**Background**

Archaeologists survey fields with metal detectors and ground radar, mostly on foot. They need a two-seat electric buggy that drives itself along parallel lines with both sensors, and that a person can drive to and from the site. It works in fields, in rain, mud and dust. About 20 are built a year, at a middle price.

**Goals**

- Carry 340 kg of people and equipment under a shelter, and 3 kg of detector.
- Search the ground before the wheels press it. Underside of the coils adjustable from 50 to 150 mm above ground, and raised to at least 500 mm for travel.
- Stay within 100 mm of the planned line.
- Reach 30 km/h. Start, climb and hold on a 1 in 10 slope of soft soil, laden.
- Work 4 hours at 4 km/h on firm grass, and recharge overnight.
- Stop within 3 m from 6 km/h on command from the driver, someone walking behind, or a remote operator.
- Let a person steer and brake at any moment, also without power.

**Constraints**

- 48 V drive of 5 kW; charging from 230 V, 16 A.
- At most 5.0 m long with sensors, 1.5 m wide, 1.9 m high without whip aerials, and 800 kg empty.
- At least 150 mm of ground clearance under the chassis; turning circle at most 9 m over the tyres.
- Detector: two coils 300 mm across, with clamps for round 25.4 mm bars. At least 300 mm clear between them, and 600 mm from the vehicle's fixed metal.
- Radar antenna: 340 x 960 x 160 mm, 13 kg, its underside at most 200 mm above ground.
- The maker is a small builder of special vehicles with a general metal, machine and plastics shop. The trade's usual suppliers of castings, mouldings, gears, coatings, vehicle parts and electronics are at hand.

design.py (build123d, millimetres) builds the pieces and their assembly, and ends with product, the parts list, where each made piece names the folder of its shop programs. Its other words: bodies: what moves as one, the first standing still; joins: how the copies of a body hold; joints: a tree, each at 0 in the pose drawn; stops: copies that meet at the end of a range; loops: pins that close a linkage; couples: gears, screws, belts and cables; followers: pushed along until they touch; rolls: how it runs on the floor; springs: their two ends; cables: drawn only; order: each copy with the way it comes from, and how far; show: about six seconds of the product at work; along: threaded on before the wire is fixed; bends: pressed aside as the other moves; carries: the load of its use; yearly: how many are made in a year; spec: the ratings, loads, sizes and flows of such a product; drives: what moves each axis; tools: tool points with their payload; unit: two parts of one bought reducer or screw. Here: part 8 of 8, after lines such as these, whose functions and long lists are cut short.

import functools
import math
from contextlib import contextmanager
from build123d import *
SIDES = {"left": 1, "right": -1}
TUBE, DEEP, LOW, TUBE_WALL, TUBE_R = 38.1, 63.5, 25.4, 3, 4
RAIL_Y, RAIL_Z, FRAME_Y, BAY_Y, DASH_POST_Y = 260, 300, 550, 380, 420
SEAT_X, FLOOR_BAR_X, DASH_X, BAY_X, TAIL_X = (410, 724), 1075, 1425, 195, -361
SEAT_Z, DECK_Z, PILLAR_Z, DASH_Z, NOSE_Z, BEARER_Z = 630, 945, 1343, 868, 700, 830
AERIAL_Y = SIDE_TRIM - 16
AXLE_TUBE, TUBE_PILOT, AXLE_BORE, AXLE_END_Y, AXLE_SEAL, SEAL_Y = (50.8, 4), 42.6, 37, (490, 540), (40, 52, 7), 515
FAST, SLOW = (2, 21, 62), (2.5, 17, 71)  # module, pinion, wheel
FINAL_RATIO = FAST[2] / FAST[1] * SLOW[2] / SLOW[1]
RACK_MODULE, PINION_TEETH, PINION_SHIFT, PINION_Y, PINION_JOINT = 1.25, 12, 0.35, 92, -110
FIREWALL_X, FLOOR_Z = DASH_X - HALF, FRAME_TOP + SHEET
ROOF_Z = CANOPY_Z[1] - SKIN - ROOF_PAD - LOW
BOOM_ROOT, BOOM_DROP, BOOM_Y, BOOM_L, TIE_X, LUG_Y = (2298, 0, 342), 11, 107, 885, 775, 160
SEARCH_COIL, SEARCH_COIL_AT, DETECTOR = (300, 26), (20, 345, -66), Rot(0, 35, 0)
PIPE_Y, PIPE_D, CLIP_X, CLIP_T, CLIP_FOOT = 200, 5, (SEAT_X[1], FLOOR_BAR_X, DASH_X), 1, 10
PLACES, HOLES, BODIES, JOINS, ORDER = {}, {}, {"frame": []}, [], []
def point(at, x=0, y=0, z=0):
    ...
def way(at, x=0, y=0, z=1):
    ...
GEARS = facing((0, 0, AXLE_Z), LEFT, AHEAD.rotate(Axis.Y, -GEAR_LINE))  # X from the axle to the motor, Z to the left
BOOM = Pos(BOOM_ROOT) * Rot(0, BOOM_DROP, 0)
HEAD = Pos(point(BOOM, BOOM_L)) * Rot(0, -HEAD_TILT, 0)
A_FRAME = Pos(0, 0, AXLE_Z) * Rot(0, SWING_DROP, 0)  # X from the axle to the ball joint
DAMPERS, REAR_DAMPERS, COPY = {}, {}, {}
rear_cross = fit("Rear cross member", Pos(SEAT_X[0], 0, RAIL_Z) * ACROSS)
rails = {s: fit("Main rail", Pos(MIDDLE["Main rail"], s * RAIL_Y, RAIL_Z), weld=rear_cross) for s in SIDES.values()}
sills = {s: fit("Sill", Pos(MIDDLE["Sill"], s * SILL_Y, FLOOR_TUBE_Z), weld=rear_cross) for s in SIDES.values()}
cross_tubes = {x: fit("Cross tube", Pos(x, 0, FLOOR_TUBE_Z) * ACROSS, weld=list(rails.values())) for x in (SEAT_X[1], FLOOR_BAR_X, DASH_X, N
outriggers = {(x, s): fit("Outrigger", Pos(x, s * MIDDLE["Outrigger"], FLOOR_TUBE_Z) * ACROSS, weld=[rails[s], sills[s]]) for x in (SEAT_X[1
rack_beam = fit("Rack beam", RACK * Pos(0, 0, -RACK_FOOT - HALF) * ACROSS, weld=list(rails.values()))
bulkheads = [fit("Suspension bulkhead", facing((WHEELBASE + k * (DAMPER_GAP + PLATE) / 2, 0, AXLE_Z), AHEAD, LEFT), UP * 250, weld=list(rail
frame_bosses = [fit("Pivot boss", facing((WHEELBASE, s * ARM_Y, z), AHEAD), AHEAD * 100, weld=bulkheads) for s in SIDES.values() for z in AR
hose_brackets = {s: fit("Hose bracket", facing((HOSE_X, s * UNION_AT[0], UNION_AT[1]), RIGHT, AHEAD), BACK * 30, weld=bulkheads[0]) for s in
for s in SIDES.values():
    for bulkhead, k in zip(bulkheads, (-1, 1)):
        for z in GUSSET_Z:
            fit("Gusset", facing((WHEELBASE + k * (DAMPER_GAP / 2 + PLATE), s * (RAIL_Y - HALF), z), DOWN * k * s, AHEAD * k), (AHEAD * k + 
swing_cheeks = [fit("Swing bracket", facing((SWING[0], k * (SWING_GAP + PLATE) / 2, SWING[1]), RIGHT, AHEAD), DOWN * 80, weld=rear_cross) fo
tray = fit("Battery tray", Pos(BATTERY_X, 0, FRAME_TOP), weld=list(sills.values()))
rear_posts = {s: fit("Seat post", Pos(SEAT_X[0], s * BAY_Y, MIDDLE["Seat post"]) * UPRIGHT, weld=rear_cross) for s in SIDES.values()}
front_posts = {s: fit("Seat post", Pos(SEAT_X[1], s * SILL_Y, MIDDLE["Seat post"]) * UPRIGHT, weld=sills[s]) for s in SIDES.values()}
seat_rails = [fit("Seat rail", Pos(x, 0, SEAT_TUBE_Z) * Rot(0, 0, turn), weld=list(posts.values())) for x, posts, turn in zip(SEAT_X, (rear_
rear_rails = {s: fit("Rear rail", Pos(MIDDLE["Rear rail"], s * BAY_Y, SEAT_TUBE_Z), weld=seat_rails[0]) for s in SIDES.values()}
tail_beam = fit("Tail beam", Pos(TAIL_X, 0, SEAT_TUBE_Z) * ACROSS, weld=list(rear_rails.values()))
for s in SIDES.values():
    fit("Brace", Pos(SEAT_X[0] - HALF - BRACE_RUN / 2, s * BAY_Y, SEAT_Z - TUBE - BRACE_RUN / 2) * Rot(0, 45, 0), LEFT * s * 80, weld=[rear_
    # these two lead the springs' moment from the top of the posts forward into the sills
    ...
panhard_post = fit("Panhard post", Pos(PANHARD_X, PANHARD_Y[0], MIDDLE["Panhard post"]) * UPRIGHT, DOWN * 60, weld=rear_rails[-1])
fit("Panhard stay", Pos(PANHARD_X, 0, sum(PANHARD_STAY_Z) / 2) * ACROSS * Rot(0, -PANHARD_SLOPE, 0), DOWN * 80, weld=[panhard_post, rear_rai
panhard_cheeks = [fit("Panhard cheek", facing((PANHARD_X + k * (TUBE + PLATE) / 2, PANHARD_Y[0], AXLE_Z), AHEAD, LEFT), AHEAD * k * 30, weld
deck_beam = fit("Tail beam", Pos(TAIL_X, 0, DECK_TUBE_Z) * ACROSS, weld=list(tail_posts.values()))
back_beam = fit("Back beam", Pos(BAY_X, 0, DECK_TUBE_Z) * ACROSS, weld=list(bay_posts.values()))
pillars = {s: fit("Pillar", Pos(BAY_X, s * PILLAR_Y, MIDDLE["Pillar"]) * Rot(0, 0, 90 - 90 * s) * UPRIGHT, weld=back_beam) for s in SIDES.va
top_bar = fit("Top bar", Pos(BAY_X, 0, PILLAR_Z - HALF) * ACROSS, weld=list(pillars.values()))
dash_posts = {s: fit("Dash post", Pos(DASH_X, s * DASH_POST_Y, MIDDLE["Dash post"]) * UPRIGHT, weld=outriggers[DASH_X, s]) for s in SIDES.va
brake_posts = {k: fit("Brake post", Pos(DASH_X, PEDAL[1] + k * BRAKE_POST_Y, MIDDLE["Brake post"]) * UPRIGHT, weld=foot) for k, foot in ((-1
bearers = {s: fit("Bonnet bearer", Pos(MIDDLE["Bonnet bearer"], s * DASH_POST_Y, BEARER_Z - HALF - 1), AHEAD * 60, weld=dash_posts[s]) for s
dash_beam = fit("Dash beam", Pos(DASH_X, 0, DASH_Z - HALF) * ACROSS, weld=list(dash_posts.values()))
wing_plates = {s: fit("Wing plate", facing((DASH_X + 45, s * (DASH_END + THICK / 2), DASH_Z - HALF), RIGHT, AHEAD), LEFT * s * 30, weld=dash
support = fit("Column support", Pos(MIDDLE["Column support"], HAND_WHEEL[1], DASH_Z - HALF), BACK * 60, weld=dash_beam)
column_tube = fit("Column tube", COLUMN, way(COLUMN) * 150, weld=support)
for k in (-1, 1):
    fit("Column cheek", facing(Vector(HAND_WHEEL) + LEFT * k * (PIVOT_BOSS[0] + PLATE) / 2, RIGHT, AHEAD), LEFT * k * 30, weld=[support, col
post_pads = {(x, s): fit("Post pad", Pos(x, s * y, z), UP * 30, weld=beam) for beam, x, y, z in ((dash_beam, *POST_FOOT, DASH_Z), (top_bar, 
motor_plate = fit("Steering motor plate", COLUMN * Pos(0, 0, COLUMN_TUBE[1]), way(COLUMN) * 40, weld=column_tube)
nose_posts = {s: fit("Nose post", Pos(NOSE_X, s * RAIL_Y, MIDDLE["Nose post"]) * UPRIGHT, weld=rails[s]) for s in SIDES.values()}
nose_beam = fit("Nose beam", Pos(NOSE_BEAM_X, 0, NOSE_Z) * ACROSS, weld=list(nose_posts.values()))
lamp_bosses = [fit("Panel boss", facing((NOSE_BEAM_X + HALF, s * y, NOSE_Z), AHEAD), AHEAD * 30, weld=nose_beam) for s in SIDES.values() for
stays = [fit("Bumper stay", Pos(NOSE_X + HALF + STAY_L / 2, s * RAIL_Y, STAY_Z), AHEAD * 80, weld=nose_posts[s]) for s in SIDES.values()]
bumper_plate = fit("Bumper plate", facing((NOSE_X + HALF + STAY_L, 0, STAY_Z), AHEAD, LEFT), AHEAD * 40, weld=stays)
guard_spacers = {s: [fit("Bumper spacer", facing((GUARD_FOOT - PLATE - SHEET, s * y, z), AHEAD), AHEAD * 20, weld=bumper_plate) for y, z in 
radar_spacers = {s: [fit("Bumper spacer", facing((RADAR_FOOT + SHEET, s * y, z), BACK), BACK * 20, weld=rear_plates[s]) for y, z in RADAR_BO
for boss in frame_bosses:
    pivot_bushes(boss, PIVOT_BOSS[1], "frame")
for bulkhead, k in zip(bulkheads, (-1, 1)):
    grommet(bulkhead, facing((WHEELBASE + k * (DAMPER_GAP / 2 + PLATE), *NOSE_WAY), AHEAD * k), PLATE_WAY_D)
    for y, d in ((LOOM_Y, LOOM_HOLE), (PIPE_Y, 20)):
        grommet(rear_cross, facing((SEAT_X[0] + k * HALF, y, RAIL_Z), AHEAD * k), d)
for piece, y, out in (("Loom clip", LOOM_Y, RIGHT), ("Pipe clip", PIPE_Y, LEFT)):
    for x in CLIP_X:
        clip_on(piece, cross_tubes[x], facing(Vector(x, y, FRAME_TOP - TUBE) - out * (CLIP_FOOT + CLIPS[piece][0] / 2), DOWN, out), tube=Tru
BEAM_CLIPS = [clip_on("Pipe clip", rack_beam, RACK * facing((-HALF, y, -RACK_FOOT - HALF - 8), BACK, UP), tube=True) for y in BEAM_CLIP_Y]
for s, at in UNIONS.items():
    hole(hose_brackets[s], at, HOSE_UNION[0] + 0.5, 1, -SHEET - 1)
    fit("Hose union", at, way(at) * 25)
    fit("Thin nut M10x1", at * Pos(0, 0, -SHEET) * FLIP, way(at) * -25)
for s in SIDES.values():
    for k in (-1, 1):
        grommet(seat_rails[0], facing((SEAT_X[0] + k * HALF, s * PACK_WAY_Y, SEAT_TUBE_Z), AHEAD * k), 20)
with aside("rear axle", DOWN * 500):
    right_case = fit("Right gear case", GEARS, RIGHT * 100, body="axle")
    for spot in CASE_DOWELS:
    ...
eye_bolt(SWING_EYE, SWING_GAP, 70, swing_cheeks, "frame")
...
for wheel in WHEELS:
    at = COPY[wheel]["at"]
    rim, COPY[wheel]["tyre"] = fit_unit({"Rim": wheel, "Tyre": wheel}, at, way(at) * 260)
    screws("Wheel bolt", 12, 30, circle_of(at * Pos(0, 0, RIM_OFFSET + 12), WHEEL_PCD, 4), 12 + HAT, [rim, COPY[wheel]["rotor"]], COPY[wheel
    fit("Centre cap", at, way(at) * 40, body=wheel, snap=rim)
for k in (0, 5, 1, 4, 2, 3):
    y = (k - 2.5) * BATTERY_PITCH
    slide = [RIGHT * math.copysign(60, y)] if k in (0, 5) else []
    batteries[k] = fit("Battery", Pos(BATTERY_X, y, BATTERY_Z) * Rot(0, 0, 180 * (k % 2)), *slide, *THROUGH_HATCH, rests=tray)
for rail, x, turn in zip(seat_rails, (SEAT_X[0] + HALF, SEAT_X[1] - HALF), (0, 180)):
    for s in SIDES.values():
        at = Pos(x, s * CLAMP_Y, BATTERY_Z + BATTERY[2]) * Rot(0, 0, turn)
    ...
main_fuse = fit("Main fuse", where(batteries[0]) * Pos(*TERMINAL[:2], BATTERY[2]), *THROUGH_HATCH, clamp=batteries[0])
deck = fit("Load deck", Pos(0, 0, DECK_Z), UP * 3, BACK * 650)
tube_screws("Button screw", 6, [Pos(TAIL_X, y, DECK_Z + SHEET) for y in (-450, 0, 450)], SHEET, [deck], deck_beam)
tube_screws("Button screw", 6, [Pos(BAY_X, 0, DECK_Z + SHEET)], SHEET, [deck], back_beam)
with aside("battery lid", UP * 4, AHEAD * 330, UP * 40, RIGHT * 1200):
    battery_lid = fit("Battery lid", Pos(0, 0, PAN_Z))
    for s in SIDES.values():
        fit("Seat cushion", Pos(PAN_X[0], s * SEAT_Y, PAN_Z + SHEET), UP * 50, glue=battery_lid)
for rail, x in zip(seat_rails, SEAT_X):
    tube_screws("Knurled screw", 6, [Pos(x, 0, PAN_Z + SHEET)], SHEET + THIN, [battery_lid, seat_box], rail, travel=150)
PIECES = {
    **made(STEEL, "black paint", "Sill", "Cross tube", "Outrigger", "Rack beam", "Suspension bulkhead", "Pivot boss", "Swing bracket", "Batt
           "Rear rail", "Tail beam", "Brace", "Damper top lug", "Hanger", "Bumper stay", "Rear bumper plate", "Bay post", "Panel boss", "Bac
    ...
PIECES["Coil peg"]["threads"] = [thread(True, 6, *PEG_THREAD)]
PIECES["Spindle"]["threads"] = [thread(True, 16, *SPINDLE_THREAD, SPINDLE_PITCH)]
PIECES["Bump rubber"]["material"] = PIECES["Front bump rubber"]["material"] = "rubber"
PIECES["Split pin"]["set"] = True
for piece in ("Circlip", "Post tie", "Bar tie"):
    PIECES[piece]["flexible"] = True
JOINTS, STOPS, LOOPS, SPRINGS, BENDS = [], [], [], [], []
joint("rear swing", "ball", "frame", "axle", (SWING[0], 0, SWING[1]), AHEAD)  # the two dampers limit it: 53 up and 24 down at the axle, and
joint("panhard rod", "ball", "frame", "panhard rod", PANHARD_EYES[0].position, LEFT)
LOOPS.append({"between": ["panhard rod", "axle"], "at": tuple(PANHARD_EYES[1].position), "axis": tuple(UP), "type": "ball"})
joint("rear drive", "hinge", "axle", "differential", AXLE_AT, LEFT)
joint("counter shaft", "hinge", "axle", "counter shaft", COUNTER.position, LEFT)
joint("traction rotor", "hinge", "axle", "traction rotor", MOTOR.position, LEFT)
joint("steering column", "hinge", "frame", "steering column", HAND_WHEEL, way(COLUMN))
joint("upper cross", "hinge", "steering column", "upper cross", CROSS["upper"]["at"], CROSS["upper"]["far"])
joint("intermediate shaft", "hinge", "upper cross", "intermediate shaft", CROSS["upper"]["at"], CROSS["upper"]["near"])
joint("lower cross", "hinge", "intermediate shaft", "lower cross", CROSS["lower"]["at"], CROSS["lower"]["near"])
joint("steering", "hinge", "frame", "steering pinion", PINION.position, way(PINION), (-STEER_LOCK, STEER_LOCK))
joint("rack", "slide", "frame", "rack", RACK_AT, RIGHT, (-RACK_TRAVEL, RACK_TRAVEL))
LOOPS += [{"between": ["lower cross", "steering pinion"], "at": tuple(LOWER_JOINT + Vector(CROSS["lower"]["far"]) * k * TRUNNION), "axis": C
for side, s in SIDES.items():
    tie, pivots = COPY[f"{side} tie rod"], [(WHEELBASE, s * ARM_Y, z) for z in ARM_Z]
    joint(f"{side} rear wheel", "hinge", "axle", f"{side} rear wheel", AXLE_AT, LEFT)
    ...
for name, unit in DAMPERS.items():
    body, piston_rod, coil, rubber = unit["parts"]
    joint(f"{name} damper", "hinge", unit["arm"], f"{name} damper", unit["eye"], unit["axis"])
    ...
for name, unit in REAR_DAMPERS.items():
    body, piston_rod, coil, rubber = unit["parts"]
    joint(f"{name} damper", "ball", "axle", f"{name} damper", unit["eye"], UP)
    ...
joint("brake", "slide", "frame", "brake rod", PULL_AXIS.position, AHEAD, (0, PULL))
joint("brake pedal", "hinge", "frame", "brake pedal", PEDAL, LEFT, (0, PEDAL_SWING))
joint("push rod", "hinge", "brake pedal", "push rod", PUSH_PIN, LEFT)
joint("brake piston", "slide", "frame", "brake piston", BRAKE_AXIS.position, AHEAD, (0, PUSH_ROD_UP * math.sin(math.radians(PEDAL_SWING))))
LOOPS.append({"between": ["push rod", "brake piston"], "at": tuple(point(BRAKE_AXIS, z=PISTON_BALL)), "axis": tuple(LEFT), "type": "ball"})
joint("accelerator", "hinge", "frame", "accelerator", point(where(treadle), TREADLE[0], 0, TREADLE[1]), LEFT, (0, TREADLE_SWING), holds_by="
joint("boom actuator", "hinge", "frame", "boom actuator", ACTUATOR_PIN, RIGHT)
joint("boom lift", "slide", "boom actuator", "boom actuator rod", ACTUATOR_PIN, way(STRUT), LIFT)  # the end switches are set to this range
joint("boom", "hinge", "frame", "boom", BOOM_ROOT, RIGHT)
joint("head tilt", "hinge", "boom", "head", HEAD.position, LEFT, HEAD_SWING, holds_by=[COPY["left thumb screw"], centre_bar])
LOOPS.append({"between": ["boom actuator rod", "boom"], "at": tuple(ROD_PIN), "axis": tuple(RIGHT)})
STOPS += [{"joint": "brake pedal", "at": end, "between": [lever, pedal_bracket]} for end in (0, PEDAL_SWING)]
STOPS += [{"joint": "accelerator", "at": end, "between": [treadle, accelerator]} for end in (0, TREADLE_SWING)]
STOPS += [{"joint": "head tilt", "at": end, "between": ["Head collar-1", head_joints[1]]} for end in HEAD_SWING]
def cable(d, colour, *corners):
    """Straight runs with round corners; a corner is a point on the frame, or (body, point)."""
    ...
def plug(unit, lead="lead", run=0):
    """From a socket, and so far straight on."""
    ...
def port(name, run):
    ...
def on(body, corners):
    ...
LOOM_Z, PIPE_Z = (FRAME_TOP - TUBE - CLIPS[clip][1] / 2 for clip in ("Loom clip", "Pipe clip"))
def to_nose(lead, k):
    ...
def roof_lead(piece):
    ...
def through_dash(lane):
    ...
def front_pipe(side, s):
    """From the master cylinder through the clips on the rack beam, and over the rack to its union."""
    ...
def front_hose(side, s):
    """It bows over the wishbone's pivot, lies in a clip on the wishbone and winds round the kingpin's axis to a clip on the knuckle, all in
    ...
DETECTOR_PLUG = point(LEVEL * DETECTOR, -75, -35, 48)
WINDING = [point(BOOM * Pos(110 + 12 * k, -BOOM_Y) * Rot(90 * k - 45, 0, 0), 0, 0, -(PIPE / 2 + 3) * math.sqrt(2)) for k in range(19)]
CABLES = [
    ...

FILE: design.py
    *(cable(4, "black", *plug("Radio", f"{side} aerial", 14), (160, s * 400, PILLAR_Z + 10), (162, s * AERIAL_Y, PILLAR_Z + 10), (BAY_X - 14, s * AERIAL_Y, PILLAR_Z + 10)) for side, s in SIDES.items()),
    cable(5, "black", *plug("Junction box", "radio", 20), (250, -200, 1480), *plug("Radio", "supply", 20)[::-1]),
    # Roof, cab and nose
    *(cable(4, "black", *plug("Junction box", piece, run), *roof_lead(piece)[::-1]) for piece, run in (("Twin camera", 700), ("Bullet camera", 500), ("Beacon", 300), ("Light bar", 150))),
    cable(5, "black", *plug("Junction box", "tablet", 950), (1262, -130, ROOF_Z - 40), *plug("Tablet", run=20)[::-1]),
    cable(5, "black", *plug("Laptop", "supply", 24)[:1], *through_dash(-5), *plug("Front junction box", "laptop", 22)[::-1]),
    cable(5, "black", *plug("Monitor", "supply", 40), *through_dash(5), *plug("Front junction box", "monitor", 26)[::-1]),
    cable(5, "black", *plug("Laptop", "video", 20), *plug("Monitor", "video", 20)[::-1]),
    cable(5, "black", *plug("Front junction box", "steering", 20), (1470, -80, 640), (1455, 190, 750), (1390, 205, 780), (1250, 205, 800), *plug("Steering motor", "can", 30)[::-1]),
    *(cable(5, "black", *to_nose(f"{side} headlamp", k), (2060, s * 200, 660), *plug(f"Headlamp-{n}", run=60)[::-1]) for n, (side, s), k in zip((1, 2), SIDES.items(), (1, 3))),
    *(cable(4, "black", *to_nose(f"{side} amber", k), (2060, s * 260, 620), (2140, s * 425, 640), (2200, s * 425, 640), *plug(f"Amber lamp-{n}", run=18)[::-1]) for n, (side, s), k in zip((1, 2), SIDES.items(), (0, 5))),
    cable(4, "black", *to_nose("grille camera", 2), *plug("Grille camera", run=90)[::-1]),
    cable(4, "black", *to_nose("wing camera", 4), (2100, -420, 745), *plug("Bullet camera-1", run=30)[::-1]),
    cable(5, "white", *to_nose("detector", 6), (2070, -80, 275), (2240, -80, 275), *on("boom", [point(BOOM, 60, -BOOM_Y, -45), *WINDING, point(BOOM, 690, -BOOM_Y + 17, 0), point(BOOM, 760, -70, 70)]),
          *on("head", [DETECTOR_PLUG + way(LEVEL * DETECTOR, -1, 0, 0) * 30, DETECTOR_PLUG])),
    *(cable(4, "white", *on("head", [point(LEVEL * DETECTOR, 30, s * 55, 40), point(LEVEL, 48, s * 90, 10), point(LEVEL, 45, s * 270, -20), point(LEVEL, 45, s * 290, -53)])) for s in (-1, 1)),
    *(cable(8, "black", *port(f"{end} feed", 60), (x, y, 470), (x, y - 20, 600), *plug("Brake reservoir", end, x - FIREWALL_X - 13)[::-1]) for end, x, y in (("rear", 1455, 160), ("front", 1475, 130))),
    *(line(side, s) for side, s in SIDES.items() for line in (front_pipe, front_hose)),
    *(cable(PIPE_D, "black", *port(f"{side} rear", 24), *((x, PIPE_Y + 3 * s, z) for x, z in ((1491 - 8 * s, 362), (1491 - 8 * s, PIPE_Z), (680, PIPE_Z), (470, RAIL_Z), (350, RAIL_Z))), (330, 100 + 30 * s, 330),
            *on("axle", [point(A_FRAME, 270, s * 76, DEEP / 2 + 4), point(A_FRAME, 170, s * 136, DEEP / 2 + 4), (100, s * 255, 335), (44, s * 290, 360), *(point(GEARS, 76, 0, s * y) for y in (480, AXLE_END_Y[1]))])) for side, s in SIDES.items()),
]

product = {
    "name": "Autonomous archaeology survey vehicle",
    "yearly": 20,
    "pieces": PIECES,
    "bodies": BODIES,
    "joins": JOINS,
    "joints": JOINTS,
    "stops": STOPS,
    "loops": LOOPS,
    "springs": SPRINGS,
    "bends": BENDS,
    "couples": [
        {"follows": "counter shaft", "drive": "rear drive", "ratio": -SLOW[2] / SLOW[1], "between": [counter_shaft, ring_gear]},
        {"follows": "traction rotor", "drive": "counter shaft", "ratio": -FAST[2] / FAST[1], "between": [motor_pinion, counter_wheel]},
        *({"follows": f"{side} rear wheel", "drive": "rear drive", "ratio": 1, "between": [gear, carrier], "unit": True} for side, gear in zip(SIDES, side_gears)),
        {"follows": "rack", "drive": "steering", "ratio": math.pi * RACK_MODULE * PINION_TEETH / 360, "between": [rack, pinion]},
    ],
    "followers": [{"joint": "brake pedal", "between": [lever, pull_pin], "toward": -1}],
    "rolls": {"along": [1, 0, 0], "wheels": [[wheel, COPY[wheel]["tyre"]] for wheel in WHEELS], "driven_by": "left rear wheel"},
    "drives": [
        {"joint": "rear drive", "by": [motor, rotor], "rated": round(16 * FINAL_RATIO * 0.95), "peak": round(60 * FINAL_RATIO * 0.95), "speed": 2080, "brake": True},
        {"joint": "steering", "by": [steer_motor, steer_rotor], "rated": 12, "peak": 24, "speed": 360},
        {"joint": "brake", "by": [brake_actuator, brake_rod], "rated": 750, "peak": 750, "speed": 60},
        {"joint": "boom lift", "by": [actuator, actuator_rod], "rated": 1500, "peak": 1500, "speed": 6, "brake": True},
    ],
    "tools": [{"on": centre_bar, "at": tuple(HEAD.position), "payload_kg": 3}],
    "cables": CABLES,
    "order": ORDER,
    "show": [
        {"move": {"boom lift": -130}, "seconds": 1},
        {"move": {"boom lift": 0}, "seconds": 1},
        {"move": {"rear drive": 180}, "seconds": 1.5, "steady": True},
        {"move": {"rear drive": 300, "steering": 400, "left suspension": 2.2}, "seconds": 1},
        {"move": {"rear drive": 360, "steering": 0, "left suspension": 0}, "seconds": 0.75, "steady": True},
        {"move": {"rear drive": 420, "steering": -400, "right suspension": 2.2}, "seconds": 0.75},
        {"move": {"steering": 0, "right suspension": 0, "brake": 45}, "seconds": 1},
    ],
    "carries": [{"on": ["Seat cushion-1", "Seat cushion-2"], "newtons": 2200}, {"on": [deck], "newtons": 1140}],  # 340 kg
    "spec": {"grams": 630000, "volts": 48, "watts": 5000},
}
